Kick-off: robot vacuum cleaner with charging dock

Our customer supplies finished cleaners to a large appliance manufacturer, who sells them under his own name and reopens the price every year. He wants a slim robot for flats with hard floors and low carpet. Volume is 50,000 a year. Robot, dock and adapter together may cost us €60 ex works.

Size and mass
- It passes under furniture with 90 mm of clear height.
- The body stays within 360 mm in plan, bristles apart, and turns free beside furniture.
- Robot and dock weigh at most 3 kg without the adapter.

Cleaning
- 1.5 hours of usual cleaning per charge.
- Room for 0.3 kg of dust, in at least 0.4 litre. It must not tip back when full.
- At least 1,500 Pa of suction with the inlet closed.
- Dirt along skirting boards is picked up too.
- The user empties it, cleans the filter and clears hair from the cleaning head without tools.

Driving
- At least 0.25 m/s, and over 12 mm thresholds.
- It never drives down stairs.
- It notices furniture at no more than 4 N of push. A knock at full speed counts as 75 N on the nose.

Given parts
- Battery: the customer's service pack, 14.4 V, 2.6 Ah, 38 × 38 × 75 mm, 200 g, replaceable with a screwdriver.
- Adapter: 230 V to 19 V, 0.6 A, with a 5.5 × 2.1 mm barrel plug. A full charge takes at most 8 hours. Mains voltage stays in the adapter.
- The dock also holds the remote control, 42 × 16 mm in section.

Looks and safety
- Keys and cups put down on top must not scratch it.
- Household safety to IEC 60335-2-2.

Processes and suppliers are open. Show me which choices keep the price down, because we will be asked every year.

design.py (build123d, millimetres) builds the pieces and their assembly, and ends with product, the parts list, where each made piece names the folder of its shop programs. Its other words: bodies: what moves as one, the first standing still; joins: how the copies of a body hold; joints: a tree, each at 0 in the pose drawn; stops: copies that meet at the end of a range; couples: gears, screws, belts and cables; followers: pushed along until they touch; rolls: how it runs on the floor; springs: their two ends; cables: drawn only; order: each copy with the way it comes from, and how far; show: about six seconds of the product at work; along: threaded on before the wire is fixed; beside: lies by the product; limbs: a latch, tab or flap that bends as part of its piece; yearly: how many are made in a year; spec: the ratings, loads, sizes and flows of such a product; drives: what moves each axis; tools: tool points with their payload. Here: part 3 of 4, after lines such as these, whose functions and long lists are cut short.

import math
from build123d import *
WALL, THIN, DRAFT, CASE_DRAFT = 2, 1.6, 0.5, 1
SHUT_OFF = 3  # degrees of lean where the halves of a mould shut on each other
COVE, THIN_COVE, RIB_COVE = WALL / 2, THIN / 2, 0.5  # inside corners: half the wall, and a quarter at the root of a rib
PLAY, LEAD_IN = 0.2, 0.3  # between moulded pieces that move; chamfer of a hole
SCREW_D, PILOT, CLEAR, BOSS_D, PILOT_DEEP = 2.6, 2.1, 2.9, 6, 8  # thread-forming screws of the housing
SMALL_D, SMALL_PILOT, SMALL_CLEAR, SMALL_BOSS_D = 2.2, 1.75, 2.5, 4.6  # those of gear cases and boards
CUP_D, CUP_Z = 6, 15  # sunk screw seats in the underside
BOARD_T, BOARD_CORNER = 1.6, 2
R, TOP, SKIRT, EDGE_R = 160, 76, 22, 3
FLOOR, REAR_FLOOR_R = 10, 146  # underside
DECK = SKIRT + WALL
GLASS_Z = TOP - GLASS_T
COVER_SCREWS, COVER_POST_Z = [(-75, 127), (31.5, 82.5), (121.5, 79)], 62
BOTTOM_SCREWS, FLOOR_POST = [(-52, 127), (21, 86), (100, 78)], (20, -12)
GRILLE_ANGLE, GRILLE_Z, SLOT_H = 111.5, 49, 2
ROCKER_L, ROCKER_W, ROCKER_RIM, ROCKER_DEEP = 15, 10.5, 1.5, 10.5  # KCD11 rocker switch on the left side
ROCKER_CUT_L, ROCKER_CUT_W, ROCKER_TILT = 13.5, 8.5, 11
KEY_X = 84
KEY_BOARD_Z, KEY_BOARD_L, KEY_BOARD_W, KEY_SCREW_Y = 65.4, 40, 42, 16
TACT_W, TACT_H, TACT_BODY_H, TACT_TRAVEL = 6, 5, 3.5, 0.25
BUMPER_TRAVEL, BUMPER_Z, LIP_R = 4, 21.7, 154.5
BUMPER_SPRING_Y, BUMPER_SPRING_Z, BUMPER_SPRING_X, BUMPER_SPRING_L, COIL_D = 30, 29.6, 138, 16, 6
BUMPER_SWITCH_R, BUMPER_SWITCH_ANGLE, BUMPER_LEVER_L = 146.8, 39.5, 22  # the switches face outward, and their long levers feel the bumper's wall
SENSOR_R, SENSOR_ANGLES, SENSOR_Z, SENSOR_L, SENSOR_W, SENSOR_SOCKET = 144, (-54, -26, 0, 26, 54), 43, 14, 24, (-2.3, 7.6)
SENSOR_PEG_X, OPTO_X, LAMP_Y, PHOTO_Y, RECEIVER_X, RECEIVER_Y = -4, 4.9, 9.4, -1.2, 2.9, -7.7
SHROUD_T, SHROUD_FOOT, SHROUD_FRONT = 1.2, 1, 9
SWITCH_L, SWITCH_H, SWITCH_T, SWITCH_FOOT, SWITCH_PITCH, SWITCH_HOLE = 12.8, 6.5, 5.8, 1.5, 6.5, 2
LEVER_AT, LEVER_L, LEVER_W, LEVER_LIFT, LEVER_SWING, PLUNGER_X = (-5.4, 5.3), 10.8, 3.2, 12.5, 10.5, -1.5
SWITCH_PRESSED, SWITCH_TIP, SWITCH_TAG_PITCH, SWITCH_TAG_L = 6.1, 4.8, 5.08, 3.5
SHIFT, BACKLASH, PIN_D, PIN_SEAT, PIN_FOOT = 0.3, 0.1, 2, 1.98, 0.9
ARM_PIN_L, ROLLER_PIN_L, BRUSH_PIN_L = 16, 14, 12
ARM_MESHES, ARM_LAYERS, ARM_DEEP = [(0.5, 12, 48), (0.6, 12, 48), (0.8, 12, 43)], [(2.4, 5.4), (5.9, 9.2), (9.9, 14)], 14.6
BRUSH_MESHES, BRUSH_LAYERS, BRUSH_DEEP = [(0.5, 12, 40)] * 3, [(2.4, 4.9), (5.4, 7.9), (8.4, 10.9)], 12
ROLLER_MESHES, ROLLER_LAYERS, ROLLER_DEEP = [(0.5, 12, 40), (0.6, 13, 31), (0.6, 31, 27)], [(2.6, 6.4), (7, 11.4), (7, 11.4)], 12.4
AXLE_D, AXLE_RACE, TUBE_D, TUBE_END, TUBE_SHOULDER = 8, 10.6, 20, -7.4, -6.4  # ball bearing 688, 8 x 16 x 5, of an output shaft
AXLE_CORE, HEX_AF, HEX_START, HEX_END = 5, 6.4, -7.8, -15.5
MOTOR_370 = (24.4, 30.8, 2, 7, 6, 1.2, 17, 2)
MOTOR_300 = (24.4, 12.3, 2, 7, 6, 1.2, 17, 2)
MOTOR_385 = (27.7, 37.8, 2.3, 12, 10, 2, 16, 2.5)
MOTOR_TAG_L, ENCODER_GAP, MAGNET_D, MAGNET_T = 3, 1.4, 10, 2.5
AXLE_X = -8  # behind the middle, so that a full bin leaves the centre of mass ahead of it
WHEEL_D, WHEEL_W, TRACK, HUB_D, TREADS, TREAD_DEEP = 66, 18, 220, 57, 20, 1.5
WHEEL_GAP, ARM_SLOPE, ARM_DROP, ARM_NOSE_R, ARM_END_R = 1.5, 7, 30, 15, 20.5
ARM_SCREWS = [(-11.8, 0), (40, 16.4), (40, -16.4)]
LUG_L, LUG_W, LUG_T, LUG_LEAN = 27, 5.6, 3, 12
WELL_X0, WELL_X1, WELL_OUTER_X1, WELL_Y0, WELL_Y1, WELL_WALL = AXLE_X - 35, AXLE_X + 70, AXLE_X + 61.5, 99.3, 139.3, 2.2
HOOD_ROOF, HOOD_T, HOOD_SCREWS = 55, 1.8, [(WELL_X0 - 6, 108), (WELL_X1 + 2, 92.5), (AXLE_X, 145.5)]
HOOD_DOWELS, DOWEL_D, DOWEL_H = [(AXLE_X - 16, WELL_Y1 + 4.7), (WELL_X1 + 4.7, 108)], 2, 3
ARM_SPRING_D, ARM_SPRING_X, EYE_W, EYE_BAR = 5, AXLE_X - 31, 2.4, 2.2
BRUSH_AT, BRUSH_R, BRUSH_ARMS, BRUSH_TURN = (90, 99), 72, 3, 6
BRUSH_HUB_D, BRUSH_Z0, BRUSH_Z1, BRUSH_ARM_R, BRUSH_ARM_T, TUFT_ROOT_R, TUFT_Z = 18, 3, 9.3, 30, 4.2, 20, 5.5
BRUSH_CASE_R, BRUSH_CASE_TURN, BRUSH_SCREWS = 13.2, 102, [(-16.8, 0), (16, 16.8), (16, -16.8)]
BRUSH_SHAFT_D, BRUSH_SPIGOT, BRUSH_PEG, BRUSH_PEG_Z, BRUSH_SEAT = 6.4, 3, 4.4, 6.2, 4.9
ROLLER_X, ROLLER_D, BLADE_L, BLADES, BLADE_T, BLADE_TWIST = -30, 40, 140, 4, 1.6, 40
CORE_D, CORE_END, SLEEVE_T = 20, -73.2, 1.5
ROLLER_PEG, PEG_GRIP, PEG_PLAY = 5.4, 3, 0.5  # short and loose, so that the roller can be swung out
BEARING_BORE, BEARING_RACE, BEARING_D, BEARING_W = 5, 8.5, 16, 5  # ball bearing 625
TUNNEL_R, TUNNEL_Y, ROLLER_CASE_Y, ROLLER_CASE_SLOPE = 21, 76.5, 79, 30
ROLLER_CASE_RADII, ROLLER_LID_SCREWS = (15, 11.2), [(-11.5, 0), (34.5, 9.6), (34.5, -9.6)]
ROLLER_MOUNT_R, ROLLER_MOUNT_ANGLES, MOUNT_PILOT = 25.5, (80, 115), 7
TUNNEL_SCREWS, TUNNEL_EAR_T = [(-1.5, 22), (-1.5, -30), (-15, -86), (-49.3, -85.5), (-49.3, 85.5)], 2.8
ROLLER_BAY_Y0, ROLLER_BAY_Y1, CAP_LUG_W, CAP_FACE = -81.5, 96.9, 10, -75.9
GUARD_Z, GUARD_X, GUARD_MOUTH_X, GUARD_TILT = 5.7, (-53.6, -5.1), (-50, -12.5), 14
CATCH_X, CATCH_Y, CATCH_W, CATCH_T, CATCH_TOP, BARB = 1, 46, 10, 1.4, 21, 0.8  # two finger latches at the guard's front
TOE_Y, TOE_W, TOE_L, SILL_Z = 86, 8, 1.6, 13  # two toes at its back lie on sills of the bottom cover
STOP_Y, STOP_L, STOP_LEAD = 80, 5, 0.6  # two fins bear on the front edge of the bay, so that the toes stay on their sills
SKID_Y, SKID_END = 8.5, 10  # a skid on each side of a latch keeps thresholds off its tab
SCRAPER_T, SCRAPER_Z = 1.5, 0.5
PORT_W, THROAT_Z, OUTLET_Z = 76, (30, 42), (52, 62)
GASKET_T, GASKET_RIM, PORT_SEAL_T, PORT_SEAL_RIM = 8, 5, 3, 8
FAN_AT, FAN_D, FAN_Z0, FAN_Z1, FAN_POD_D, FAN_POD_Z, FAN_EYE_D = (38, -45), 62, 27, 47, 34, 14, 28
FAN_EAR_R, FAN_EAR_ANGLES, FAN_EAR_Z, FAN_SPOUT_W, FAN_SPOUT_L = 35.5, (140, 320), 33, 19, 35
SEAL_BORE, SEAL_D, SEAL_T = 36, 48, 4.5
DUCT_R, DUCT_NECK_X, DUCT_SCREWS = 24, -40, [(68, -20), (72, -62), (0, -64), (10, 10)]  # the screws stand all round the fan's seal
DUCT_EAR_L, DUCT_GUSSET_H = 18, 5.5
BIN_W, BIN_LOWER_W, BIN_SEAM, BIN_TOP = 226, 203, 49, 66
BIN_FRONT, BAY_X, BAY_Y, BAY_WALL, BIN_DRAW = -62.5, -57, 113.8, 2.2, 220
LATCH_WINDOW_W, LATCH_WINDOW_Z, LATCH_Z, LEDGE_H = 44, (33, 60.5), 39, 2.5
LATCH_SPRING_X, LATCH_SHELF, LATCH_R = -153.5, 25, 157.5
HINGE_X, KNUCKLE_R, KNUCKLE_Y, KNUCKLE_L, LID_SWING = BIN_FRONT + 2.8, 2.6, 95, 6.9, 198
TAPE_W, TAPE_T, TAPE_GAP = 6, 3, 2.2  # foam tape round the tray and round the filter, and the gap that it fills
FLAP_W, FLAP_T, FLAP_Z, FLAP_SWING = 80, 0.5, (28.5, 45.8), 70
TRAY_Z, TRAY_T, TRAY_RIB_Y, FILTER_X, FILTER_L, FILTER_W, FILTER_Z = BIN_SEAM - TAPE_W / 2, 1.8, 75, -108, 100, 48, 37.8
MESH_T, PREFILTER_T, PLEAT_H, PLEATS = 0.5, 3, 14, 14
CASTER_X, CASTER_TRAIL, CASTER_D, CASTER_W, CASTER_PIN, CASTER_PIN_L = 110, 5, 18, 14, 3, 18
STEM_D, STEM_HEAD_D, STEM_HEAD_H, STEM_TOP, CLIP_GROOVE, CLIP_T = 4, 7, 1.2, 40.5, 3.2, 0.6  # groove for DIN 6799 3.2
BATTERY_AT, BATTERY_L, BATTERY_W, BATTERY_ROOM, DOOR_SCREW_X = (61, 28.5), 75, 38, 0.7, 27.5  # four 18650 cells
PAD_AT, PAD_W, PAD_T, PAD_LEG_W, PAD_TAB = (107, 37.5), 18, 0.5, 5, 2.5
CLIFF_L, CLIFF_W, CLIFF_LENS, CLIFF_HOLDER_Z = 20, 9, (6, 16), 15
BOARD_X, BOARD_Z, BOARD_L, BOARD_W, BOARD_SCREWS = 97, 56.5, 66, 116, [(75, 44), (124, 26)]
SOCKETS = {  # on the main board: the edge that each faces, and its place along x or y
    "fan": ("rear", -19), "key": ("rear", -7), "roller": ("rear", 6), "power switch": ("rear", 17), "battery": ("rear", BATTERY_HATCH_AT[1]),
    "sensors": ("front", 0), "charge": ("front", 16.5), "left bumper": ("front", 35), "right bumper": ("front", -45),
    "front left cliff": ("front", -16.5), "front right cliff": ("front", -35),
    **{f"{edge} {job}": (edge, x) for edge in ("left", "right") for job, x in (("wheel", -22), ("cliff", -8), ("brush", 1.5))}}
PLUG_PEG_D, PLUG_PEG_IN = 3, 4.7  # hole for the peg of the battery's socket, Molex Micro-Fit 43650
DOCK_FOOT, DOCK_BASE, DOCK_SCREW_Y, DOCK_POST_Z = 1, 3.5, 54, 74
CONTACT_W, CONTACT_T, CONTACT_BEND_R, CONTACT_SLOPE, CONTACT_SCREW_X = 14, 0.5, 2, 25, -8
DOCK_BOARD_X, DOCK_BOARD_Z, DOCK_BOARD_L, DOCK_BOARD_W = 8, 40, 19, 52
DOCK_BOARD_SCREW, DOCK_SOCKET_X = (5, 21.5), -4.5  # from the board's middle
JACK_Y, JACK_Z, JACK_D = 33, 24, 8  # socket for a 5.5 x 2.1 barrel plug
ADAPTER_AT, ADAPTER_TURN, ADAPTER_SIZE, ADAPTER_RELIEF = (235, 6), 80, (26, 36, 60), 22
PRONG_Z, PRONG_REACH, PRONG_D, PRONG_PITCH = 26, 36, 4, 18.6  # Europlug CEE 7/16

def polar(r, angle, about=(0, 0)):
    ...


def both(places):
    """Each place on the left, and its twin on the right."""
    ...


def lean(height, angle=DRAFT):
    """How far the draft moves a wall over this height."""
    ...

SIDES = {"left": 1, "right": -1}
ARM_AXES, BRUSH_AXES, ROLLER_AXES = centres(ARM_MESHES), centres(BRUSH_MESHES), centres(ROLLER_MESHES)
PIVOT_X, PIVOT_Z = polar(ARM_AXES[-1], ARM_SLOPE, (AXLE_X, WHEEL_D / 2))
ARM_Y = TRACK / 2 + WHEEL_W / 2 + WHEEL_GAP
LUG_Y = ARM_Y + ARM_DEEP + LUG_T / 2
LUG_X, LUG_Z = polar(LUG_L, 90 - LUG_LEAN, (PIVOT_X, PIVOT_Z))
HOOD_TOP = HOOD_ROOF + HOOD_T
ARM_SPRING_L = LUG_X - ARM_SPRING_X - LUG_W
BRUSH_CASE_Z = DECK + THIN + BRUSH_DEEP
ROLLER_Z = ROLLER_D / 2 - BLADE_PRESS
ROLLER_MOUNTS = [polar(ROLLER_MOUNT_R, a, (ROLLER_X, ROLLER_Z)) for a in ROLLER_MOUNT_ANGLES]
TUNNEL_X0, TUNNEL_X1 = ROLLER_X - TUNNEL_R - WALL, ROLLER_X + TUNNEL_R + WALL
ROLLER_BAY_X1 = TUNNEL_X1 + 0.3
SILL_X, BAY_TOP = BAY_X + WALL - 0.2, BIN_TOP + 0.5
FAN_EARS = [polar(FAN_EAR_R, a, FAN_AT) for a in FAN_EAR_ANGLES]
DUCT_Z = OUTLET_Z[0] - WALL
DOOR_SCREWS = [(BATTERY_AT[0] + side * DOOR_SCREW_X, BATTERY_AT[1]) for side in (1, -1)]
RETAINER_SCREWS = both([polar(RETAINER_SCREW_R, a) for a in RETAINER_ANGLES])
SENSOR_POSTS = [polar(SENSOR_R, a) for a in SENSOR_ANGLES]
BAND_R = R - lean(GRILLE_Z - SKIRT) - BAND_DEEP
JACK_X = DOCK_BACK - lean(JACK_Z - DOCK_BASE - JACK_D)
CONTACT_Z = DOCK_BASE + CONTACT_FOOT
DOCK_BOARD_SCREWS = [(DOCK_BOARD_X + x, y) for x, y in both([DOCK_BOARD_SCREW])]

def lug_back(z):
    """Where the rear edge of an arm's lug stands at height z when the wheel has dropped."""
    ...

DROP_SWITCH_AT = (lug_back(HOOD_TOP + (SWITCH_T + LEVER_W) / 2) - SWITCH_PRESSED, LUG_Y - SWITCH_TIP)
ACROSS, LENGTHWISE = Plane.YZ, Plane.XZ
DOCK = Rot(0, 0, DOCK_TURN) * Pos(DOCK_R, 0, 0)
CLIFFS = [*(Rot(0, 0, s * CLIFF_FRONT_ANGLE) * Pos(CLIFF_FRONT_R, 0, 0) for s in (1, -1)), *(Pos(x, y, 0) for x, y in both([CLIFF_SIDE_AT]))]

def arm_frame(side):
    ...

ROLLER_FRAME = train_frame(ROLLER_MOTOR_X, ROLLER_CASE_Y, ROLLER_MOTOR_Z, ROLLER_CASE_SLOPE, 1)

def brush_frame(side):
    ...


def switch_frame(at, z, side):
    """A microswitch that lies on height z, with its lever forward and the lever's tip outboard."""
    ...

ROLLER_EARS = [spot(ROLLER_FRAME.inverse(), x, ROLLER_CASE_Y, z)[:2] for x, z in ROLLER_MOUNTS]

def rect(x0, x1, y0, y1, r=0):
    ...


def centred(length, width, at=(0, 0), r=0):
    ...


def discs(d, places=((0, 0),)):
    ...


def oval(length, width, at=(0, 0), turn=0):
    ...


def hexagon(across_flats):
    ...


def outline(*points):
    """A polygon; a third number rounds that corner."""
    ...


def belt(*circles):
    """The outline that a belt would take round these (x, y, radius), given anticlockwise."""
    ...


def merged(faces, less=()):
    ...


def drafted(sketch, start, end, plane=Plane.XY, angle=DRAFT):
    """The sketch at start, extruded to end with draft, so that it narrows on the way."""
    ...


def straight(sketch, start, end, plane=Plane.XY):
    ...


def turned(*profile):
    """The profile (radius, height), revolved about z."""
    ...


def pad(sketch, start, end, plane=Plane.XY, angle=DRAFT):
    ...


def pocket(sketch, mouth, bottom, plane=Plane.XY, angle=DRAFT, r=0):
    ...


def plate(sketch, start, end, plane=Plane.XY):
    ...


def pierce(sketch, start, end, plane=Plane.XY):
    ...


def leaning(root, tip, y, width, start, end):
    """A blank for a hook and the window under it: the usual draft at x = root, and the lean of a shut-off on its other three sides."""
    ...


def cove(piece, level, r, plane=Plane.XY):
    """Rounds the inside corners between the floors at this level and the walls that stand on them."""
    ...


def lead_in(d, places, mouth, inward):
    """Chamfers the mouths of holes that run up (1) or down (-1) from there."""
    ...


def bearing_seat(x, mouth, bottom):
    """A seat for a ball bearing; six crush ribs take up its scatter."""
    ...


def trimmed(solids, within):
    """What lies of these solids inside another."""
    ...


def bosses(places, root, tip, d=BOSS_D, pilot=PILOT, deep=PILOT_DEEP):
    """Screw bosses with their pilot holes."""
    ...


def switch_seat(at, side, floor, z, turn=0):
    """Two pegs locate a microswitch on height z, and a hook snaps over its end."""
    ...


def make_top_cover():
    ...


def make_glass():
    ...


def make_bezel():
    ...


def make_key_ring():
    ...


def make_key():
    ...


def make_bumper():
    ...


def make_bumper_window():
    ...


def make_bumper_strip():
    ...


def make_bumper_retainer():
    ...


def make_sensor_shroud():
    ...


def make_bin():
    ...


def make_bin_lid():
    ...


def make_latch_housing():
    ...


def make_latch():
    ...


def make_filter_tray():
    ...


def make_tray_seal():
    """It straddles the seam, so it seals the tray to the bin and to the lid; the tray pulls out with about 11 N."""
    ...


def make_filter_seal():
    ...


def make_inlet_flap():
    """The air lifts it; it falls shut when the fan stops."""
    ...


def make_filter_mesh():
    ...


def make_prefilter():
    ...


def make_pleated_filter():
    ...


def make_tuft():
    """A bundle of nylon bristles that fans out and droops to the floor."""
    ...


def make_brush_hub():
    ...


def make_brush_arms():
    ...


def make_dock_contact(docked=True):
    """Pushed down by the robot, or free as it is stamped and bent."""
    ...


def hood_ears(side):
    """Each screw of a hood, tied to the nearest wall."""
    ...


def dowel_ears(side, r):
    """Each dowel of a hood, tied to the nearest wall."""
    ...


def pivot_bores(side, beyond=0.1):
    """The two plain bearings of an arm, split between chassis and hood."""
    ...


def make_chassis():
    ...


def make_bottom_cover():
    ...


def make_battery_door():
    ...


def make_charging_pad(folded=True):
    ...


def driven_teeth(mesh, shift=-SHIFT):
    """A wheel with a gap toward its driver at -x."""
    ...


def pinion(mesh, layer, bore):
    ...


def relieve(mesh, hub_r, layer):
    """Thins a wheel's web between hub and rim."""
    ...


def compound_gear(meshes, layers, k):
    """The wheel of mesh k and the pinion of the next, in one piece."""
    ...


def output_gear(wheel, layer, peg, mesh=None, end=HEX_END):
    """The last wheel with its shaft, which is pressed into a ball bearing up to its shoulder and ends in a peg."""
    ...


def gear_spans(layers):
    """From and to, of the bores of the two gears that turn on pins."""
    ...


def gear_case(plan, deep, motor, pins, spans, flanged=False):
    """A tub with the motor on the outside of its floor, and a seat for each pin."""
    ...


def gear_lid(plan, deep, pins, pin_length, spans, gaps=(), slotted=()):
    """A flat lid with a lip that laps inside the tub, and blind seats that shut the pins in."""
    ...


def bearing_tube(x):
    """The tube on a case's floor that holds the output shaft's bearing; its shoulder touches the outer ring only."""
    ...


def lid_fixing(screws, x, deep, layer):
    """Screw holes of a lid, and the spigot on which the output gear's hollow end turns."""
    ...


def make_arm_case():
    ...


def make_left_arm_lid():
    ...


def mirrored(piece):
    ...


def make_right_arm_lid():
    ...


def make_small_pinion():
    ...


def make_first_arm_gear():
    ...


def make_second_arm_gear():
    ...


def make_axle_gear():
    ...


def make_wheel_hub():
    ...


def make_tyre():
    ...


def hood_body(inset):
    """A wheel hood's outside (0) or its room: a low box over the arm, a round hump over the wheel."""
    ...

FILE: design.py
def spring_eye():
    """The room under and behind the bar that the spring hooks on; it opens through the roof."""
    back, front = ARM_SPRING_X - LUG_W / 2 - 0.2, ARM_SPRING_X + LUG_W / 2 + 0.2
    low, high = HOOD_ROOF - THIN_COVE, LUG_Z - EYE_BAR / 2
    flare = lean(high - low, SHUT_OFF)
    under = drafted(rect(back, front + flare, LUG_Y - EYE_W / 2 - flare, LUG_Y + EYE_W / 2 + flare), low, high, angle=SHUT_OFF)
    return under + drafted(rect(back, front - EYE_BAR - 0.3, LUG_Y - EYE_W / 2, LUG_Y + EYE_W / 2), LUG_Z + EYE_BAR, high)


def make_left_hood():
    slot = LUG_T / 2 + 0.5
    with BuildPart() as hood:
        add(hood_body(0))
        add(hood_body(HOOD_T), mode=Mode.SUBTRACT)
        add(pivot_bores(1), mode=Mode.SUBTRACT)
        pierce(rect(lug_back(HOOD_TOP), WELL_X1, LUG_Y - slot, LUG_Y + slot), HOOD_ROOF - THIN_COVE, HOOD_TOP)  # its end stops the drop
        plate(rect(AXLE_X - 4, AXLE_X + 4, ARM_Y + ARM_DEEP - 3, ARM_Y + ARM_DEEP + THIN), WHEEL_D / 2 + ARM_END_R + 0.03, HOOD_ROOF)  # the arm bears on this pad
        plate(hood_ears(1) + dowel_ears(1, DOWEL_D + 0.4), PIVOT_Z, PIVOT_Z + WALL)
        pierce(discs(CLEAR, HOOD_SCREWS) + discs(DOWEL_D + 0.1, HOOD_DOWELS), PIVOT_Z, PIVOT_Z + WALL)
        add(leaning(ARM_SPRING_X + LUG_W / 2, ARM_SPRING_X - LUG_W / 2, LUG_Y, EYE_W + 2 * WALL, HOOD_TOP, LUG_Z + EYE_BAR / 2))  # eye for the spring's rear hook
        add(spring_eye(), mode=Mode.SUBTRACT)
        pad(rect(AXLE_X + WHEEL_D / 2, WELL_X1, WELL_Y0 - THIN, WELL_Y0), HOOD_TOP, HOOD_TOP + 4)  # rib over the bearing
        switch_seat(DROP_SWITCH_AT, 1, HOOD_ROOF, HOOD_TOP)
    return hood.part


def make_right_hood():
    return mirrored(make_left_hood())


# ---- Side brush drive
def brush_plan(inset):
    return belt((0, 0, BRUSH_CASE_R - inset), (BRUSH_AXES[-1], 0, BRUSH_CASE_R - inset))


def brush_ears(start, end):
    plate(merged([f for x, y in BRUSH_SCREWS for f in belt((x, y, BOSS_D / 2), (max(x, 0), 0, BOSS_D / 2))], brush_plan(1)), start, end)
    pierce(discs(CLEAR, BRUSH_SCREWS), start, end)


def make_brush_case():
    with BuildPart() as case:
        gear_case(brush_plan, BRUSH_DEEP, MOTOR_300, BRUSH_AXES[1:3], gear_spans(BRUSH_LAYERS))
        at, (low, high) = [(BRUSH_AXES[-1], 0)], BRUSH_LAYERS[2]
        pad(discs(BRUSH_SPIGOT + THIN, at), THIN, low - PLAY)  # the shaft's hollow end turns on this spigot
        pad(discs(BRUSH_SPIGOT, at), low - PLAY, high + 1)
        pocket(discs(BRUSH_SPIGOT - 0.4, at), 0, low - THIN)
        brush_ears(BRUSH_DEEP - THIN, BRUSH_DEEP)
    return case.part


def make_brush_case_lid():
    at, end = [(BRUSH_AXES[-1], 0)], BRUSH_CASE_Z - FLOOR - 0.5
    with BuildPart() as lid:
        gear_lid(brush_plan, BRUSH_DEEP, BRUSH_AXES[1:3], BRUSH_PIN_L, gear_spans(BRUSH_LAYERS), slotted=BRUSH_AXES[2:3])  # the case's tall boss holds the second pin
        brush_ears(BRUSH_DEEP, BRUSH_DEEP + THIN)
        plate(discs(BRUSH_SHAFT_D + 3.6, at), BRUSH_LAYERS[2][1] + PLAY, BRUSH_DEEP)
        pad(discs(BRUSH_SHAFT_D + 3.8, at), BRUSH_DEEP + 1, end)  # bearing tube
        pocket(discs(BRUSH_SHAFT_D + PLAY, at), BRUSH_LAYERS[2][1] + PLAY, end)
    return lid.part


def make_brush_gear():
    return compound_gear(BRUSH_MESHES, BRUSH_LAYERS, 0)


def make_brush_shaft():
    (low, high), shoulder, end = BRUSH_LAYERS[2], BRUSH_CASE_Z - BRUSH_Z1, BRUSH_CASE_Z - BRUSH_PEG_Z
    with BuildPart() as shaft:
        plate(driven_teeth(BRUSH_MESHES[2]), low, high)
        pad(discs(BRUSH_SHAFT_D), high, shoulder)
        pad(centred(BRUSH_PEG, BRUSH_PEG), shoulder, end)
        pocket(discs(BRUSH_SPIGOT + PLAY), low, end - 8)
        pocket(discs(SMALL_PILOT), end, end - 6.5)
    return shaft.part


# ---- Main roller
def roller_plan(inset):
    big, small = (r - inset for r in ROLLER_CASE_RADII)
    return belt((0, 0, big), (ROLLER_AXES[1], -0.01, big), (ROLLER_AXES[-1], 0, small), (ROLLER_AXES[1], 0.01, big))


ROLLER_SPANS = [gear_spans(ROLLER_LAYERS)[0], ROLLER_LAYERS[1]]


def make_roller_case():
    flange = belt((*ROLLER_EARS[0], 3.4), (ROLLER_AXES[1] + 2, 8, 3.4), (ROLLER_AXES[-1], 6, 3.4), (*ROLLER_EARS[1], 3.4))
    with BuildPart() as case:
        gear_case(roller_plan, ROLLER_DEEP, MOTOR_385, ROLLER_AXES[1:3], ROLLER_SPANS, flanged=True)
        plate(merged(flange, roller_plan(1)), 0, WALL)
        pierce(discs(CLEAR, ROLLER_EARS), 0, WALL)
        cove(case, THIN, THIN_COVE)
        cove(case, WALL, THIN_COVE)
        bearing_tube(ROLLER_AXES[-1])
        cove(case, 0, THIN_COVE)
        bosses(ROLLER_LID_SCREWS, THIN, ROLLER_DEEP, SMALL_BOSS_D, SMALL_PILOT, ROLLER_DEEP - THIN)
    return case.part


def make_roller_case_lid():
    with BuildPart() as lid:
        gear_lid(roller_plan, ROLLER_DEEP, ROLLER_AXES[1:3], ROLLER_PIN_L, ROLLER_SPANS, discs(SMALL_BOSS_D + 0.6, ROLLER_LID_SCREWS))
        lid_fixing(ROLLER_LID_SCREWS, ROLLER_AXES[-1], ROLLER_DEEP, ROLLER_LAYERS[-1])
    return lid.part


def make_roller_pinion():
    return pinion(ROLLER_MESHES[0], ROLLER_LAYERS[0], MOTOR_385[2])


def make_roller_gear():
    return compound_gear(ROLLER_MESHES, ROLLER_LAYERS, 0)


def make_idler():
    with BuildPart() as idler:
        plate(driven_teeth(ROLLER_MESHES[1]), *ROLLER_LAYERS[1])
        relieve(ROLLER_MESHES[1], 2.6, ROLLER_LAYERS[1])
        pierce(discs(PIN_D + PLAY), 0, ROLLER_DEEP)
        lead_in(PIN_D + PLAY, [(0, 0)], ROLLER_LAYERS[1][0], 1)
    return idler.part


def make_roller_drive_gear():
    return output_gear(driven_teeth(ROLLER_MESHES[2], SHIFT), ROLLER_LAYERS[2], [Rot(0, 0, ROLLER_CASE_SLOPE) * f for f in centred(ROLLER_PEG, ROLLER_PEG)])

PEG_TIP = ROLLER_CASE_Y + HEX_END


def make_roller_core():
    """Along z, which is y in the robot."""
    seat, socket, tip = CORE_END + BEARING_W, PEG_TIP - 0.7, PEG_TIP + PEG_GRIP
    with BuildPart() as core:
        collar = [(CORE_D / 2, BLADE_L / 2), (CORE_D / 2 - THIN, BLADE_L / 2), (CORE_D / 2 - THIN - 0.1, socket)]  # it carries the blades to their end
        add(turned((0, CORE_END), (CORE_D / 2, CORE_END), *collar, (ROLLER_PEG + 1, socket), (ROLLER_PEG + 0.9, tip), (0, tip)))
        bearing_seat(0, CORE_END, seat)
        add(turned((0, seat), (BEARING_D / 2 - 0.45, seat), (BEARING_D / 2 - 0.45 - lean(socket - seat), socket - WALL - 3), (2, socket - WALL), (0, socket - WALL)), mode=Mode.SUBTRACT)
        pocket(centred(ROLLER_PEG + PEG_PLAY, ROLLER_PEG + PEG_PLAY), tip, socket)
    return core.part


def make_roller_blades():
    r = CORE_D / 2 + SLEEVE_T
    blades = [Rot(0, 0, (k + 0.5) * 360 / BLADES - BLADE_TWIST / 2) * f for k in range(BLADES) for f in rect(r - 1, ROLLER_D / 2, -BLADE_T / 2, BLADE_T / 2)]
    section = merged(discs(2 * r) + blades)[0]
    with BuildPart() as sleeve:
        add(Solid.extrude_linear_with_rotation(section, (0, 0, 0), (0, 0, BLADE_L / 2), BLADE_TWIST))
        mirror(about=Plane.XY)
        add(straight(discs(CORE_D), -BLADE_L, BLADE_L), mode=Mode.SUBTRACT)
    return sleeve.part


def make_roller_cap():
    """Along z like the roller; its x points up in the robot."""
    face = CAP_FACE
    lug = (GUARD_Z + WALL - ROLLER_Z, 5, -CAP_LUG_W / 2, CAP_LUG_W / 2)
    with BuildPart() as cap:
        plate(discs(CORE_D + 2), face, face + THIN)  # hair guard
        plate(discs(BEARING_BORE + 3), face + THIN, CORE_END)
        pad(discs(BEARING_BORE + 0.08), CORE_END, CORE_END + BEARING_W)
        pad(rect(*lug, 1), face + THIN, face - 3)
        pocket(rect(lug[0] + THIN, lug[1] - THIN, THIN + lug[2], lug[3] - THIN, 0.5), face - 3, face)
        pocket(discs(2), face, CORE_END + BEARING_W - 1.2)
    return cap.part


def tunnel_room():
    """The roller's tunnel, and the throat that rises from it toward the bin."""
    vault = straight(discs(2 * TUNNEL_R, [(ROLLER_X, ROLLER_Z)]), -R, R, LENGTHWISE)[0] & straight(rect(-R, R, -R, R), ROLLER_Z + 2, TOP)[0]
    plan = rect(ROLLER_X - TUNNEL_R, ROLLER_X + TUNNEL_R, -TUNNEL_Y, TUNNEL_Y)
    with BuildPart() as room:
        pad(plan, FLOOR, ROLLER_Z + 2)
        add(trimmed(drafted(plan, FLOOR, TOP), vault))
        pad(rect(ROLLER_X - TUNNEL_R, ROLLER_X, -PORT_W / 2, PORT_W / 2), FLOOR, THROAT_Z[1])
    return room.part


def make_roller_housing():
    plan = rect(TUNNEL_X0, TUNNEL_X1, -TUNNEL_Y - WALL, TUNNEL_Y + WALL)
    vault = straight(discs(2 * (TUNNEL_R + WALL), [(ROLLER_X, ROLLER_Z)]), -R, R, LENGTHWISE)[0]
    with BuildPart() as housing:
        pad(plan, DECK, FLOOR)
        add(trimmed(drafted(plan, DECK, TOP), vault))
        pad(rect(TUNNEL_X0, ROLLER_X + WALL, -PORT_W / 2 - WALL, PORT_W / 2 + WALL), DECK, THROAT_Z[1] + WALL)
        for x, z in ROLLER_MOUNTS:  # bosses for the gear case
            plate(belt((x, z, 2.7), (x, z - 8, 3)), -ROLLER_CASE_Y, MOUNT_PILOT + 1.2 - ROLLER_CASE_Y, LENGTHWISE)
        roots = [(min(x, TUNNEL_X1 - 4), max(min(y, TUNNEL_Y - 2), 2 - TUNNEL_Y)) for x, y in TUNNEL_SCREWS]
        plate([f for at, root in zip(TUNNEL_SCREWS, roots) for f in belt((*at, 3.4), (*root, 3.6))], DECK, DECK + TUNNEL_EAR_T)
        add(tunnel_room(), mode=Mode.SUBTRACT)
        pierce(discs(CLEAR, TUNNEL_SCREWS), DECK, DECK + TUNNEL_EAR_T)
        pocket(discs(PILOT, ROLLER_MOUNTS), -ROLLER_CASE_Y, MOUNT_PILOT - ROLLER_CASE_Y, LENGTHWISE)
        pierce(rect(-PORT_W / 2 + 0.5, PORT_W / 2 - 0.5, THROAT_Z[0], THROAT_Z[1] - 0.3, 2), TUNNEL_X0 - 1, TUNNEL_X0 + 3, ACROSS)
        arch = merged(discs(TUBE_D + PLAY, [(ROLLER_X, ROLLER_Z)]) + rect(ROLLER_X - TUBE_D / 2 - PLAY / 2, ROLLER_X + TUBE_D / 2 + PLAY / 2, 0, ROLLER_Z))
        pierce(arch, -ROLLER_CASE_Y, 1 - TUNNEL_Y, LENGTHWISE)  # takes the bearing tube
        pierce(rect(ROLLER_X - (CAP_LUG_W + PLAY) / 2, ROLLER_X + (CAP_LUG_W + PLAY) / 2, 0, ROLLER_Z + 5), TUNNEL_Y - 1, TUNNEL_Y + 3, LENGTHWISE)  # takes the cap's lug
    return housing.part


def guard_fittings():
    """The latches, toes and skids of the guard: each is its side view, cut from a drafted blank."""
    back, barb, leg = GUARD_X[1] - CATCH_T, FLOOR + WALL + 0.05, CATCH_X - 0.2
    latch = outline(  # a U spring: 4 N on the free end of its outer leg draw the square barb off the bottom cover
        (back - 1, GUARD_Z), (GUARD_X[1], GUARD_Z), (GUARD_X[1] + 0.15, CATCH_TOP - CATCH_T), (leg - 2 * CATCH_T, CATCH_TOP - CATCH_T), (leg - CATCH_T - 0.1, barb), (leg - CATCH_T, GUARD_Z + 0.5),
        (leg - 0.1, GUARD_Z + 0.5), (leg, barb), (CATCH_X + 2, barb), (CATCH_X + BARB, barb + 0.5), (leg - 0.6, barb + 3.5), (leg - CATCH_T - 0.2, CATCH_TOP), (back - 1, CATCH_TOP))
    sill = SILL_Z + 0.05
    toe = outline((GUARD_X[0], GUARD_Z), (GUARD_X[0] + WALL, GUARD_Z), (GUARD_X[0] + 1, sill + WALL), (BAY_X - 1, sill + WALL), (BAY_X - 1, sill), (SILL_X + 0.1, sill))
    skid = outline((TUNNEL_X1 - WALL, GUARD_Z), (CATCH_X, GUARD_Z), (SKID_END + 1, FLOOR - 0.6), (SKID_END + 1, FLOOR), (TUNNEL_X1 - WALL, FLOOR))
    flare = lean(FLOOR - GUARD_Z, SHUT_OFF)  # each has its width where it passes the bottom cover
    rows = [(latch, back - 0.1, CATCH_X + BARB + lean(barb - GUARD_Z, SHUT_OFF), CATCH_Y, CATCH_W), (toe, GUARD_X[0] + 3, SILL_X - TOE_L - flare, TOE_Y, TOE_W),
            *[(skid, TUNNEL_X1 - 1, SKID_END, CATCH_Y + s * SKID_Y, WALL) for s in (1, -1)]]
    return [(straight(view, -R, R, LENGTHWISE)[0], leaning(root, tip, s * y, w + 2 * flare, GUARD_Z, SKIRT)) for view, root, tip, y, w in rows for s in (1, -1)]


def make_guard():
    top = GUARD_Z + WALL
    mouth = rect(GUARD_MOUTH_X[0] - lean(FLOOR - GUARD_Z), GUARD_MOUTH_X[1], -BLADE_L / 2 - 2, BLADE_L / 2 + 2, 1)
    with BuildPart() as guard:
        pad(rect(*GUARD_X, -TOE_Y - TOE_W, ROLLER_BAY_Y1 - 0.3, 2), GUARD_Z, top)
        rims = [(TUNNEL_X0, GUARD_MOUTH_X[0] + 0.5), (TUNNEL_X1 - WALL, TUNNEL_X1)]
        pad([f for rim in rims for f in rect(*rim, -TUNNEL_Y, TUNNEL_Y)], top, FLOOR)  # they meet the tunnel and carry the scraper
        pocket(mouth, FLOOR, GUARD_Z)
        pad([f for s in (1, -1) for f in centred(STOP_L, THIN, (ROLLER_BAY_X1 - PLAY - STOP_L / 2, s * STOP_Y))], top, FLOOR + WALL + STOP_LEAD)
        chamfer(guard.edges().group_by(Axis.Z)[-1].group_by(Axis.X)[-1], STOP_LEAD)
        add([side_view & blank for side_view, blank in guard_fittings()])
    return guard.part


def make_scraper():
    with BuildPart() as scraper:
        plate(centred(BLADE_L, FLOOR - SCRAPER_Z, r=1), 0, SCRAPER_T)
    return scraper.part


# ---- Air path
def duct_plan(inset, back=TUNNEL_X0 - 0.15):
    half = PORT_W / 2 + WALL - inset
    fan = belt((*FAN_AT, DUCT_R - inset), (DUCT_NECK_X, PORT_W / 2 - 8, 8 + WALL - inset), (DUCT_NECK_X, 8 - PORT_W / 2, 8 + WALL - inset))
    return merged(fan + rect(back, DUCT_NECK_X, -half, half))


def make_duct():
    with BuildPart() as duct:
        pad(duct_plan(0), DUCT_Z, OUTLET_Z[1])
        for x, y in DUCT_SCREWS:
            inward = math.degrees(math.atan2(FAN_AT[1] - y, FAN_AT[0] - x))
            root = polar(DUCT_EAR_L, inward, (x, y))
            plate(belt((x, y, 3.4), (*root, 4.5)), DUCT_Z, DUCT_Z + WALL)
            if x > FAN_AT[0]:  # the two long ears have gussets
                pad(belt((*polar(4.2, inward, (x, y)), 0.8), (*root, 0.8)), DUCT_Z + WALL, DUCT_Z + DUCT_GUSSET_H)
        pocket(duct_plan(WALL, BAY_X - 5), OUTLET_Z[1], OUTLET_Z[0], r=COVE)
        pierce(discs(FAN_EYE_D + 4, [FAN_AT]) + discs(CLEAR, DUCT_SCREWS), DUCT_Z, OUTLET_Z[0])
    return duct.part


def make_duct_lid():
    with BuildPart() as lid:
        plate(duct_plan(0), OUTLET_Z[1], OUTLET_Z[1] + THIN)
        plate(merged(duct_plan(WALL + 0.1), duct_plan(WALL + 1.3, BAY_X - 5)), OUTLET_Z[1] - 1.2, OUTLET_Z[1])  # tongue of the welded seam
    return lid.part


def port_gasket(thickness, rim):
    with BuildPart() as gasket:
        plate(rect(-PORT_W / 2 - rim, PORT_W / 2 + rim, THROAT_Z[0] - rim, OUTLET_Z[1] + rim, 4), 0, thickness)
        pierce([f for z in (THROAT_Z, OUTLET_Z) for f in rect(-PORT_W / 2, PORT_W / 2, *z, 2)], 0, thickness)
    return gasket.part


def make_bay_gasket():
    """Between the bay's wall and the bin, which squeezes it by a good quarter with about 25 N."""
    return port_gasket(GASKET_T, GASKET_RIM)


def make_port_seal():
    """Between the other side of that wall and the roller's throat and the duct."""
    return port_gasket(PORT_SEAL_T, PORT_SEAL_RIM)


def make_fan_seal():
    with BuildPart() as seal:
        plate(merged(discs(SEAL_D), discs(SEAL_BORE)), 0, SEAL_T)
    return seal.part


def coil(outer, wire, length):
    with BuildPart() as spring:
        plate(merged(discs(outer), discs(outer - 2 * wire)), 0, length)
    return spring.part


# Springs: outside diameter, wire, fitted length
ARM_SPRING, BUMPER_SPRING, LATCH_SPRING = (ARM_SPRING_D, 0.7, ARM_SPRING_L), (COIL_D, 0.4, BUMPER_SPRING_L), (COIL_D, 0.5, LATCH_Z - LATCH_SHELF)


def make_arm_spring():
    return coil(*ARM_SPRING)


def make_bumper_spring():
    return coil(*BUMPER_SPRING)


def make_latch_spring():
    return coil(*LATCH_SPRING)


# ---- Circuit boards, bare
def board(length, width, holes, d, peg_holes=()):
    with BuildPart() as laminate:
        plate(centred(length, width, r=BOARD_CORNER), 0, BOARD_T)
        pierce([*discs(d, holes), *peg_holes], 0, BOARD_T)
    return laminate.part


# Each board: length, width, holes, their diameter
MAIN_BOARD = (BOARD_L, BOARD_W, [(x - BOARD_X, y) for x, y in both(BOARD_SCREWS)], CLEAR)
KEY_BOARD = (KEY_BOARD_L, KEY_BOARD_W, both([(0, KEY_SCREW_Y)]), SMALL_CLEAR)
SENSOR_BOARD = (SENSOR_L, SENSOR_W, [(0, 0)], SMALL_CLEAR)
DOCK_BOARD = (DOCK_BOARD_L, DOCK_BOARD_W, both([DOCK_BOARD_SCREW]), CLEAR)


def make_main_board():
    return board(*MAIN_BOARD, discs(PLUG_PEG_D, [(PLUG_PEG_IN - BOARD_L / 2, SOCKETS["battery"][1])]))


def make_key_board():
    return board(*KEY_BOARD)


def make_sensor_board():
    return board(*SENSOR_BOARD, discs(SMALL_CLEAR, [(SENSOR_PEG_X, 0)]))


def make_dock_board():
    return board(*DOCK_BOARD)


# ---- Bought parts
def make_screw(d, length, head_d, head_h, point):
    with BuildPart() as screw:
        add(turned((0, -length), (d / 2 - 0.4 * point, -length), (d / 2, point - length), (d / 2, 0), (head_d / 2, 0), (head_d / 2, 0.55 * head_h), (0.33 * head_d, head_h), (0, head_h)))
        pierce(centred(0.5 * head_d, 0.5) + centred(0.5, 0.5 * head_d), 0.4 * head_h, head_h)
    return screw.part


def make_tapping_screw(d, length):
    return make_screw(d, length, 1.9 * d, 0.83 * d, 0.8 * d)


def make_pin(d, length):
    with BuildPart() as pin:
        plate(discs(d), 0, length)
        chamfer(pin.edges().filter_by(GeomType.CIRCLE), d / 10)
    return pin.part


def make_ring(bore, d, width):
    with BuildPart() as ring:
        plate(merged(discs(d), discs(bore)), 0, width)
    return ring.part


def make_clip():
    with BuildPart() as clip:
        add(make_ring(CLIP_GROOVE, 7, CLIP_T))
        pierce(outline((0, -1.35), (1, -1.35), (4, -2), (4, 2), (1, 1.35), (0, 1.35)), 0, CLIP_T)
    return clip.part


def make_motor(size):
    d, length, shaft, _, boss, boss_h, pitch, thread = size
    with BuildPart() as motor:
        plate(discs(d), 2.5 - length, 0)
        fillet(motor.edges().group_by(Axis.Z)[-1], 0.9)
        plate(discs(d - 1), -length, 2.5 - length)  # end cap
        plate(discs(boss), -length - 1, boss_h)
        plate([f for at in both([(0, d / 3)]) for f in centred(2, 0.4, at)], -length - MOTOR_TAG_L, -length)
        pierce(discs(shaft + 0.04), -length - 1, boss_h)
        pierce(discs(thread, both([(0, pitch / 2)])), -3, 0)
    return motor.part


def make_motor_shaft(size, tail=1):
    _, length, shaft, reach = size[:4]
    with BuildPart() as rotor:
        plate(discs(shaft), -length - tail, reach)
        chamfer(rotor.edges().filter_by(GeomType.CIRCLE), 0.2)
    return rotor.part


ENCODER_Z = -MOTOR_370[1] - ENCODER_GAP - 1
MAGNET_Z = ENCODER_Z - 0.8 - MAGNET_T


def make_encoder_board():
    with BuildPart() as encoder:
        plate(merged(discs(22), discs(3) + [f for at in both([(0, MOTOR_370[0] / 3)]) for f in centred(2, 0.4, at)]), 0, 1)
        plate(centred(3, 4, (7.4, 0)), -3, 0)  # Hall sensor
        plate(centred(3.6, 9, (-7.6, 0)), -4.5, 0)  # socket
    return encoder.part


def make_fan():
    r = FAN_D / 2
    with BuildPart() as fan:
        plate(merged(discs(FAN_D) + rect(-r, FAN_SPOUT_W - r, -FAN_SPOUT_L, 0)), FAN_Z0, FAN_Z1)
        plate([f for a in FAN_EAR_ANGLES for f in belt((*polar(FAN_EAR_R, a), 3.4), (*polar(r - 4, a), 4.5))], FAN_EAR_Z, FAN_EAR_Z + WALL)
        plate(discs(FAN_POD_D), FAN_POD_Z, FAN_Z0)  # motor and its driver
        pierce(merged(discs(FAN_D - 3) + rect(1.5 - r, FAN_SPOUT_W - r - 1.5, -FAN_SPOUT_L, 0)), FAN_Z0 + 1.5, FAN_Z1 - 1.5)
        pierce(discs(FAN_EYE_D), FAN_Z0 + 2, FAN_Z1)
        pierce(discs(3.04), FAN_POD_Z + 2, FAN_Z0 + 2)
        pierce(discs(CLEAR, [polar(FAN_EAR_R, a) for a in FAN_EAR_ANGLES]), FAN_EAR_Z, FAN_EAR_Z + WALL)
    return fan.part


def make_impeller():
    low, high, r = FAN_Z0 + 2.5, FAN_Z1 - 2.5, FAN_D / 2 - 7
    with BuildPart() as impeller:
        add(turned((0, FAN_POD_Z + 2.1), (1.5, FAN_POD_Z + 2.1), (1.5, low), (r, low), (r, low + 1.2), (6, low + 1.2), (3, low + 8), (0, low + 8)))
        with BuildSketch(Plane.XY.offset(low + 1)):
            with PolarLocations(r - 7.5, 9):
                Rectangle(16, 1, rotation=40)
        extrude(amount=high - low - 1.5)
        plate(merged(discs(2 * r), discs(FAN_EYE_D)), high - 1, high)
    return impeller.part


def make_battery():
    with BuildPart() as pack:
        plate(rect(-BATTERY_W / 2, BATTERY_W / 2, 0, BATTERY_W, 9), -BATTERY_L / 2, BATTERY_L / 2, LENGTHWISE)
        fillet(pack.edges().group_by(Axis.Y)[0] + pack.edges().group_by(Axis.Y)[-1], 1.5)
    return pack.part


def make_cliff_sensor():
    with BuildPart() as sensor:
        plate(centred(CLIFF_W, CLIFF_L, r=1), FLOOR + WALL, SKIRT)
        plate(centred(CLIFF_LENS[0] - PLAY, CLIFF_LENS[1] - PLAY, r=1), FLOOR + 0.3, FLOOR + WALL)
        pierce(discs(4, both([(0, 4)])), FLOOR, FLOOR + 1.5)  # emitter and receiver
    return sensor.part


def make_switch():
    top = SWITCH_H - SWITCH_FOOT
    with BuildPart() as case:
        plate(rect(-SWITCH_L / 2, SWITCH_L / 2, -SWITCH_FOOT, top, 0.4), 0, SWITCH_T)
        pierce(discs(SWITCH_HOLE, [(-SWITCH_PITCH / 2, 0), (SWITCH_PITCH / 2, 0)]), 0, SWITCH_T)
        pierce(centred(2.5, 2.8, (PLUNGER_X, top - 1.4)), SWITCH_T / 2 - 0.85, SWITCH_T / 2 + 0.85)
        pierce(discs(1.3, [LEVER_AT]), (SWITCH_T - LEVER_W) / 2 - 0.1, (SWITCH_T + LEVER_W) / 2 + 0.1)
        plate([f for k in (-1, 0, 1) for f in centred(0.5, SWITCH_TAG_L, (k * SWITCH_TAG_PITCH, -SWITCH_FOOT - SWITCH_TAG_L / 2))], SWITCH_T / 2 - 0.6, SWITCH_T / 2 + 0.6)
    return case.part


def make_switch_lever(length):
    over = LEVER_AT[1] + (PLUNGER_X - LEVER_AT[0]) * math.tan(math.radians(LEVER_LIFT))
    with BuildPart() as lever:
        plate([Pos(*LEVER_AT) * Rot(0, 0, LEVER_LIFT) * f for f in merged(discs(1.2) + rect(0, length, -0.15, 0.15))], (SWITCH_T - LEVER_W) / 2, (SWITCH_T + LEVER_W) / 2)
        plate(discs(1.6, [(PLUNGER_X, SWITCH_T / 2)]), SWITCH_FOOT + 1 - SWITCH_H, 0.1 - over, LENGTHWISE)  # plunger
    return lever.part


def make_rocker_housing():
    end = ROCKER_CUT_L / 2 - 0.2
    with BuildPart() as housing:
        plate(centred(ROCKER_L, ROCKER_W, r=1), 0, ROCKER_RIM)
        plate(centred(ROCKER_CUT_L - 0.3, ROCKER_CUT_W - 0.3), -ROCKER_DEEP, 0)
        plate([f for s in (1, -1) for f in outline((s * end, -1.5), (s * (end + 0.75), -2.2), (s * end, -7))], -1.9, 1.9, LENGTHWISE)  # snap wedges
        pierce(centred(ROCKER_CUT_L - 2.3, ROCKER_CUT_W - 1.7), -4, ROCKER_RIM)
        pierce(discs(1.3, [(0, ROCKER_RIM / 2)]), 0.4 - ROCKER_CUT_W / 2, ROCKER_CUT_W / 2 - 0.4, LENGTHWISE)
        plate(centred(0.8, 2.8) + centred(0.8, 2.8, (5, 0)), -ROCKER_DEEP - 6, -ROCKER_DEEP)
    return housing.part


def make_rocker():
    r, half = ROCKER_CUT_L / 2 - 1.5, ROCKER_CUT_W / 2 - 1
    rise = 1.05 + r * math.tan(math.radians(ROCKER_TILT))
    face = merged(discs(2 * r), outline((0, 1.05), (r, rise), (r, r), (-r, r), (-r, rise)) + rect(-r, r, -r, -2))
    with BuildPart() as rocker:
        plate([Pos(0, ROCKER_RIM / 2) * Rot(0, 0, ROCKER_TILT) * f for f in face], -half, half, LENGTHWISE)
        plate(discs(1.2, [(0, ROCKER_RIM / 2)]), -half - 0.55, half + 0.55, LENGTHWISE)
    return rocker.part


def make_tact_body():
    with BuildPart() as body:
        plate(centred(TACT_W, TACT_W, r=0.4), 0, TACT_BODY_H)
        plate([f for y in (-2.25, 2.25) for f in centred(9, 0.7, (0, y))], 0, 0.3)
        pierce(discs(3.6), 2 - TACT_TRAVEL, TACT_BODY_H)
    return body.part


def make_tact_plunger():
    with BuildPart() as plunger:
        plate(discs(3.5), 2, TACT_H)
    return plunger.part


def make_jack():
    with BuildPart() as jack:
        add(turned((0, -13), (3.25, -13), (3.25, -8), (JACK_D / 2, -8), (JACK_D / 2, 0), (5, 0), (5, 2), (2.8, 2), (2.8, -7.5), (1, -7.5), (1, 0.5), (0, 0.5)))
    return jack.part


def make_jack_nut():
    with BuildPart() as nut:
        plate(merged(hexagon(13), discs(JACK_D)), 0, 4)
    return nut.part


def make_plug():
    with BuildPart() as plug:
        add(turned((0.99, -7.5), (2.75, -7.5), (2.75, 2), (4.6, 2), (4.6, 16), (2.4, 22), (0, 22), (0, 1), (0.99, 1)))  # its fork contact grips the pin
    return plug.part


def make_foot():
    with BuildPart() as foot:
        add(turned((0, -DOCK_FOOT), (3.35, -DOCK_FOOT), (4, 0), (0, 0)))
    return foot.part


def make_adapter():
    deep, wide, high = ADAPTER_SIZE
    with BuildPart() as adapter:
        plate(centred(deep, wide, r=4), 0, high)
        fillet(adapter.edges().group_by(Axis.Z)[-1], 3)
        plate(oval(35, 13.6, (0, PRONG_Z)), 0, deep / 2 + 17, ACROSS)
        plate(discs(PRONG_D, [(side * PRONG_PITCH / 2, PRONG_Z) for side in (1, -1)]), deep / 2 + 17, deep / 2 + PRONG_REACH, ACROSS)
        plate(discs(4.4), high, high + ADAPTER_RELIEF)
        for k in range(7):  # ribs of the bend relief
            plate(discs(9.5 - 0.5 * k), high + 2 + 3 * k, high + 3.4 + 3 * k)
    return adapter.part


# ---- Where the pieces sit
FLIP = Rot(180, 0, 0)
HOME = Location()
ARMS = [arm_frame(side) for side in SIDES.values()]
BRUSH_DRIVES = [brush_frame(side) for side in SIDES.values()]
BRUSHES = [Pos(BRUSH_AT[0], side * BRUSH_AT[1], 0) * Rot(0, 0, -side * BRUSH_TURN) for side in SIDES.values()]
ROLLER = ROLLER_FRAME * Pos(ROLLER_AXES[-1], 0, -ROLLER_CASE_Y) * Rot(0, 0, ROLLER_CASE_SLOPE)
OUTPUT_BEARINGS = [frame * Pos(axes[-1], 0, TUBE_SHOULDER) for frame, axes in zip([*ARMS, ROLLER_FRAME], (ARM_AXES, ARM_AXES, ROLLER_AXES))]
ROLLER_CAP = Plane((ROLLER_X, 0, ROLLER_Z), x_dir=(0, 0, 1), z_dir=(0, 1, 0)).location
CASTER, FAN, KEY = Pos(CASTER_X, 0, 0), Pos(*FAN_AT, 0), Pos(KEY_X, 0, GLASS_Z)
CASTER_AXLE = Pos(CASTER_X - CASTER_TRAIL, 0, CASTER_D / 2) * Rot(-90, 0, 0)
TACT = Pos(KEY_X, 0, KEY_BOARD_Z + BOARD_T)
ROCKER = Rot(0, 0, GRILLE_ANGLE) * Pos(BAND_R, 0, GRILLE_Z) * ACROSS.location
SWITCHES = [*(Rot(0, 0, side * BUMPER_SWITCH_ANGLE) * switch_frame((BUMPER_SWITCH_R, 0), DECK, -side) for side in SIDES.values()),
            *(switch_frame(DROP_SWITCH_AT, HOOD_TOP, side) for side in SIDES.values())]
SENSORS = [Rot(0, 0, angle) * Pos(SENSOR_R, 0, SENSOR_Z) for angle in SENSOR_ANGLES]
ARM_SPRINGS = [Pos(ARM_SPRING_X + LUG_W / 2, side * LUG_Y, LUG_Z) * Rot(0, 90, 0) for side in SIDES.values()]
BUMPER_SPRINGS = [Pos(BUMPER_SPRING_X, side * BUMPER_SPRING_Y, BUMPER_SPRING_Z) * Rot(0, 90, 0) for side in SIDES.values()]
JACK = DOCK * Pos(JACK_X, JACK_Y, JACK_Z) * Rot(0, 90, 0)
GASKET = Pos(BAY_X, 0, DECK) * Rot(0, DRAFT, 0) * Pos(0, 0, -DECK) * ACROSS.offset(-GASKET_T).location
PORT_SEAL = Pos(BAY_X + BAY_WALL, 0, DECK) * Rot(0, -DRAFT, 0) * Pos(0, 0, -DECK) * ACROSS.location
FLAP = Pos(BIN_FRONT - WALL, 0, BIN_SEAM) * Rot(0, DRAFT, 0) * Pos(0, 0, -BIN_SEAM) * ACROSS.offset(-FLAP_T).location


def down(places, z, frame=HOME):
    return [frame * Pos(x, y, z) for x, y in places]


def up(places, z, frame=HOME):
    return [place * FLIP for place in down(places, z, frame)]


# Screws and pins by size, and within a size by their job
FASTENERS = {
    "Housing screw": {
        "top cover": up(both(COVER_SCREWS), COVER_POST_Z - WALL),
        "bottom cover": up(both(BOTTOM_SCREWS), CUP_Z - WALL),
        "battery door": up(DOOR_SCREWS, CUP_Z - WALL),
        "hoods": down(both(HOOD_SCREWS), PIVOT_Z + WALL),
        "duct": down(DUCT_SCREWS, DUCT_Z + WALL),
        "fan": down(FAN_EARS, FAN_EAR_Z + WALL),
        "roller unit": down(TUNNEL_SCREWS, DECK + TUNNEL_EAR_T),
        "roller drive": down(ROLLER_EARS, WALL, ROLLER_FRAME),
        **{f"{name} wheel": up([(ARM_AXES[-1], 0)], HEX_END - THIN, frame) for name, frame in zip(SIDES, ARMS)},
        "dock": up(both([(0, DOCK_SCREW_Y)]), DOCK_POST_Z - WALL, DOCK)},
    "Long screw": {"brush drives": [place for frame in BRUSH_DRIVES for place in up(BRUSH_SCREWS, BRUSH_DEEP - THIN, frame)]},
    "Small screw": {
        "main board": down(both(BOARD_SCREWS), BOARD_Z + BOARD_T),
        "dock board": down(DOCK_BOARD_SCREWS, DOCK_BOARD_Z + BOARD_T, DOCK),
        "contacts": down(both([(CONTACT_SCREW_X, PAD_AT[1])]), CONTACT_Z + CONTACT_T, DOCK),
        "retainer": up(RETAINER_SCREWS, BUMPER_Z - WALL),
        "key board": up(both([(KEY_X, KEY_SCREW_Y)]), KEY_BOARD_Z),
        "sensor boards": down(SENSOR_POSTS, SENSOR_Z + BOARD_T + SHROUD_FOOT),
        "roller case lid": down(ROLLER_LID_SCREWS, ROLLER_DEEP + THIN, ROLLER_FRAME),
        **{f"{name} arm lid": down(ARM_SCREWS, ARM_DEEP + THIN, frame) for name, frame in zip(SIDES, ARMS)},
        **{f"{name} brush": up([(0, 0)], BRUSH_SEAT, frame) for name, frame in zip(SIDES, BRUSHES)}},
    "Motor screw": {f"{name} {job} motor": down(both([(0, MOTOR_370[6] / 2)]), THIN, frame) for job, frames in (("wheel", ARMS), ("brush", BRUSH_DRIVES)) for name, frame in zip(SIDES, frames)},
    "Roller motor screw": {"roller motor": down(both([(0, MOTOR_385[6] / 2)]), THIN, ROLLER_FRAME)},
    "Long pin": {f"{name} arm pins": down([(x, 0) for x in ARM_AXES[1:3]], PIN_FOOT, frame) for name, frame in zip(SIDES, ARMS)},
    "Gear pin": {"roller pins": down([(x, 0) for x in ROLLER_AXES[1:3]], PIN_FOOT, ROLLER_FRAME)},
    "Short pin": {f"{name} brush pins": down([(x, 0) for x in BRUSH_AXES[1:3]], PIN_FOOT, frame) for name, frame in zip(SIDES, BRUSH_DRIVES)},
    "Hinge pin": {"hinge pins": [Pos(HINGE_X, side * KNUCKLE_Y, BIN_SEAM) * Rot(-90 * side, 0, 0) for side in SIDES.values()]}}


def seats(piece):
    return [place for places in FASTENERS[piece].values() for place in places]


def fasteners(job):
    """The names of the screws or pins that do a job."""
    for piece, jobs in FASTENERS.items():
        for number, name in enumerate((name for name, places in jobs.items() for _ in places), 1):
            if name == job:
                yield f"{piece}-{number}"


if __name__ == "__main__":
    glass, hood, arm_lid = make_glass(), make_left_hood(), make_left_arm_lid()
    arm_case, axle_gear, wheel_hub, tyre = make_arm_case(), make_axle_gear(), make_wheel_hub(), make_tyre()
    small_pinion, first_arm_gear, second_arm_gear = make_small_pinion(), make_first_arm_gear(), make_second_arm_gear()
    brush_case, brush_case_lid, brush_gear, brush_shaft = make_brush_case(), make_brush_case_lid(), make_brush_gear(), make_brush_shaft()
    brush_hub, tuft, encoder, magnet = make_brush_hub(), make_tuft(), make_encoder_board(), make_ring(MOTOR_370[2] + 0.04, MAGNET_D, MAGNET_T)
    wheel_motor, wheel_rotor = make_motor(MOTOR_370), make_motor_shaft(MOTOR_370, -MAGNET_Z - MOTOR_370[1])
    brush_motor, brush_rotor = make_motor(MOTOR_300), make_motor_shaft(MOTOR_300)
    switch, lever, long_lever = make_switch(), make_switch_lever(LEVER_L), make_switch_lever(BUMPER_LEVER_L)
    cliff_sensor, sensor_board, sensor_shroud = make_cliff_sensor(), make_sensor_board(), make_sensor_shroud()
    inner_ring, outer_ring = make_ring(AXLE_D, AXLE_RACE, BEARING_W), make_ring(AXLE_RACE + 0.1, BEARING_D, BEARING_W)
    charging_pad, dock_contact, fan_seal, foot = make_charging_pad(), make_dock_contact(), make_fan_seal(), make_foot()
    arm_spring, bumper_spring, brush_arms = make_arm_spring(), make_bumper_spring(), make_brush_arms()
    housing_screw, long_screw, small_screw = make_tapping_screw(SCREW_D, 8), make_tapping_screw(SCREW_D, 9.5), make_tapping_screw(SMALL_D, 6.5)
    motor_screw, roller_motor_screw = make_screw(2, 4, 4, 1.6, 0.25), make_screw(2.5, 4, 5, 2.1, 0.3)
    long_pin, gear_pin, short_pin, hinge_pin = (make_pin(PIN_D, length) for length in (ARM_PIN_L, ROLLER_PIN_L, BRUSH_PIN_L, 2 * KNUCKLE_L + PLAY))
    assembly = Compound(children=[
        HOME * make_chassis(),  # Chassis-1
        HOME * make_top_cover(),  # Top cover-1
        Pos(0, 0, GLASS_Z) * glass,  # Glass-1
        KEY * make_bezel(),  # Bezel-1
        KEY * make_key_ring(),  # Key ring-1
        KEY * make_key(),  # Key-1

        Pos(KEY_X, 0, KEY_BOARD_Z) * make_key_board(),  # Key board-1
        TACT * make_tact_body(),  # Key switch-1
        TACT * make_tact_plunger(),  # Key switch plunger-1
        ROCKER * make_rocker_housing(),  # Power switch-1
        ROCKER * make_rocker(),  # Power switch rocker-1
        HOME * make_bottom_cover(),  # Bottom cover-1
        HOME * make_battery_door(),  # Battery door-1
        Pos(*BATTERY_AT, FLOOR + WALL) * make_battery(),  # Battery-1
        *[Pos(x, y, FLOOR - PAD_T) * charging_pad for x, y in both([PAD_AT])],  # Charging pad
        *[place * cliff_sensor for place in CLIFFS],  # Cliff sensor
        Pos(BOARD_X, 0, BOARD_Z) * make_main_board(),  # Main board-1
        *[place * sensor_board for place in SENSORS],  # Sensor board
        *[place * Pos(0, 0, BOARD_T) * sensor_shroud for place in SENSORS],  # Sensor shroud
        *[place * switch for place in SWITCHES[:2]],  # Bumper switch
        *[place * long_lever for place in SWITCHES[:2]],  # Bumper switch lever
        *[place * switch for place in SWITCHES[2:]],  # Microswitch
        *[place * lever for place in SWITCHES[2:]],  # Microswitch lever
        HOME * make_bumper(),  # Bumper-1
        HOME * make_bumper_window(),  # Bumper window-1
        HOME * make_bumper_strip(),  # Bumper strip-1
        HOME * make_bumper_retainer(),  # Bumper retainer-1
        *[place * bumper_spring for place in BUMPER_SPRINGS],  # Bumper spring
        HOME * make_bin(),  # Bin-1
        HOME * make_bin_lid(),  # Bin lid-1
        HOME * make_latch_housing(),  # Latch housing-1
        HOME * make_latch(),  # Latch-1
        Pos(LATCH_SPRING_X, 0, LATCH_SHELF) * make_latch_spring(),  # Latch spring-1
        HOME * make_filter_tray(),  # Filter tray-1
        Pos(FILTER_X, 0, FILTER_Z) * make_filter_mesh(),  # Filter mesh-1
        Pos(FILTER_X, 0, FILTER_Z + MESH_T) * make_prefilter(),  # Prefilter-1
        Pos(FILTER_X, 0, FILTER_Z + MESH_T + PREFILTER_T) * make_pleated_filter(),  # Pleated filter-1
        Pos(FILTER_X, 0, TRAY_Z + TRAY_T - TAPE_W) * make_filter_seal(),  # Filter seal-1
        HOME * make_tray_seal(),  # Tray seal-1
        FLAP * make_inlet_flap(),  # Inlet flap-1
        GASKET * make_bay_gasket(),  # Bay gasket-1
        PORT_SEAL * make_port_seal(),  # Port seal-1
        HOME * make_duct(),  # Duct-1
        HOME * make_duct_lid(),  # Duct lid-1
        FAN * make_fan(),  # Fan-1
        FAN * make_impeller(),  # Fan impeller-1
        *[FAN * Pos(0, 0, z) * fan_seal for z in (FAN_Z0 - SEAL_T, FAN_Z1)],  # Fan seal
        HOME * hood,  # Left hood-1
        HOME * make_right_hood(),  # Right hood-1
        *[frame * arm_case for frame in ARMS],  # Arm case
        ARMS[0] * arm_lid,  # Left arm lid-1
        ARMS[1] * make_right_arm_lid(),  # Right arm lid-1
        *[place * arm_spring for place in ARM_SPRINGS],  # Arm spring
        *[frame * wheel_motor for frame in ARMS],  # Wheel motor
        *[frame * wheel_rotor for frame in ARMS],  # Wheel motor rotor
        *[frame * Pos(0, 0, ENCODER_Z) * encoder for frame in ARMS],  # Encoder
        *[frame * Pos(0, 0, MAGNET_Z) * magnet for frame in ARMS],  # Encoder magnet
        *[frame * small_pinion for frame in ARMS + BRUSH_DRIVES],  # Small pinion
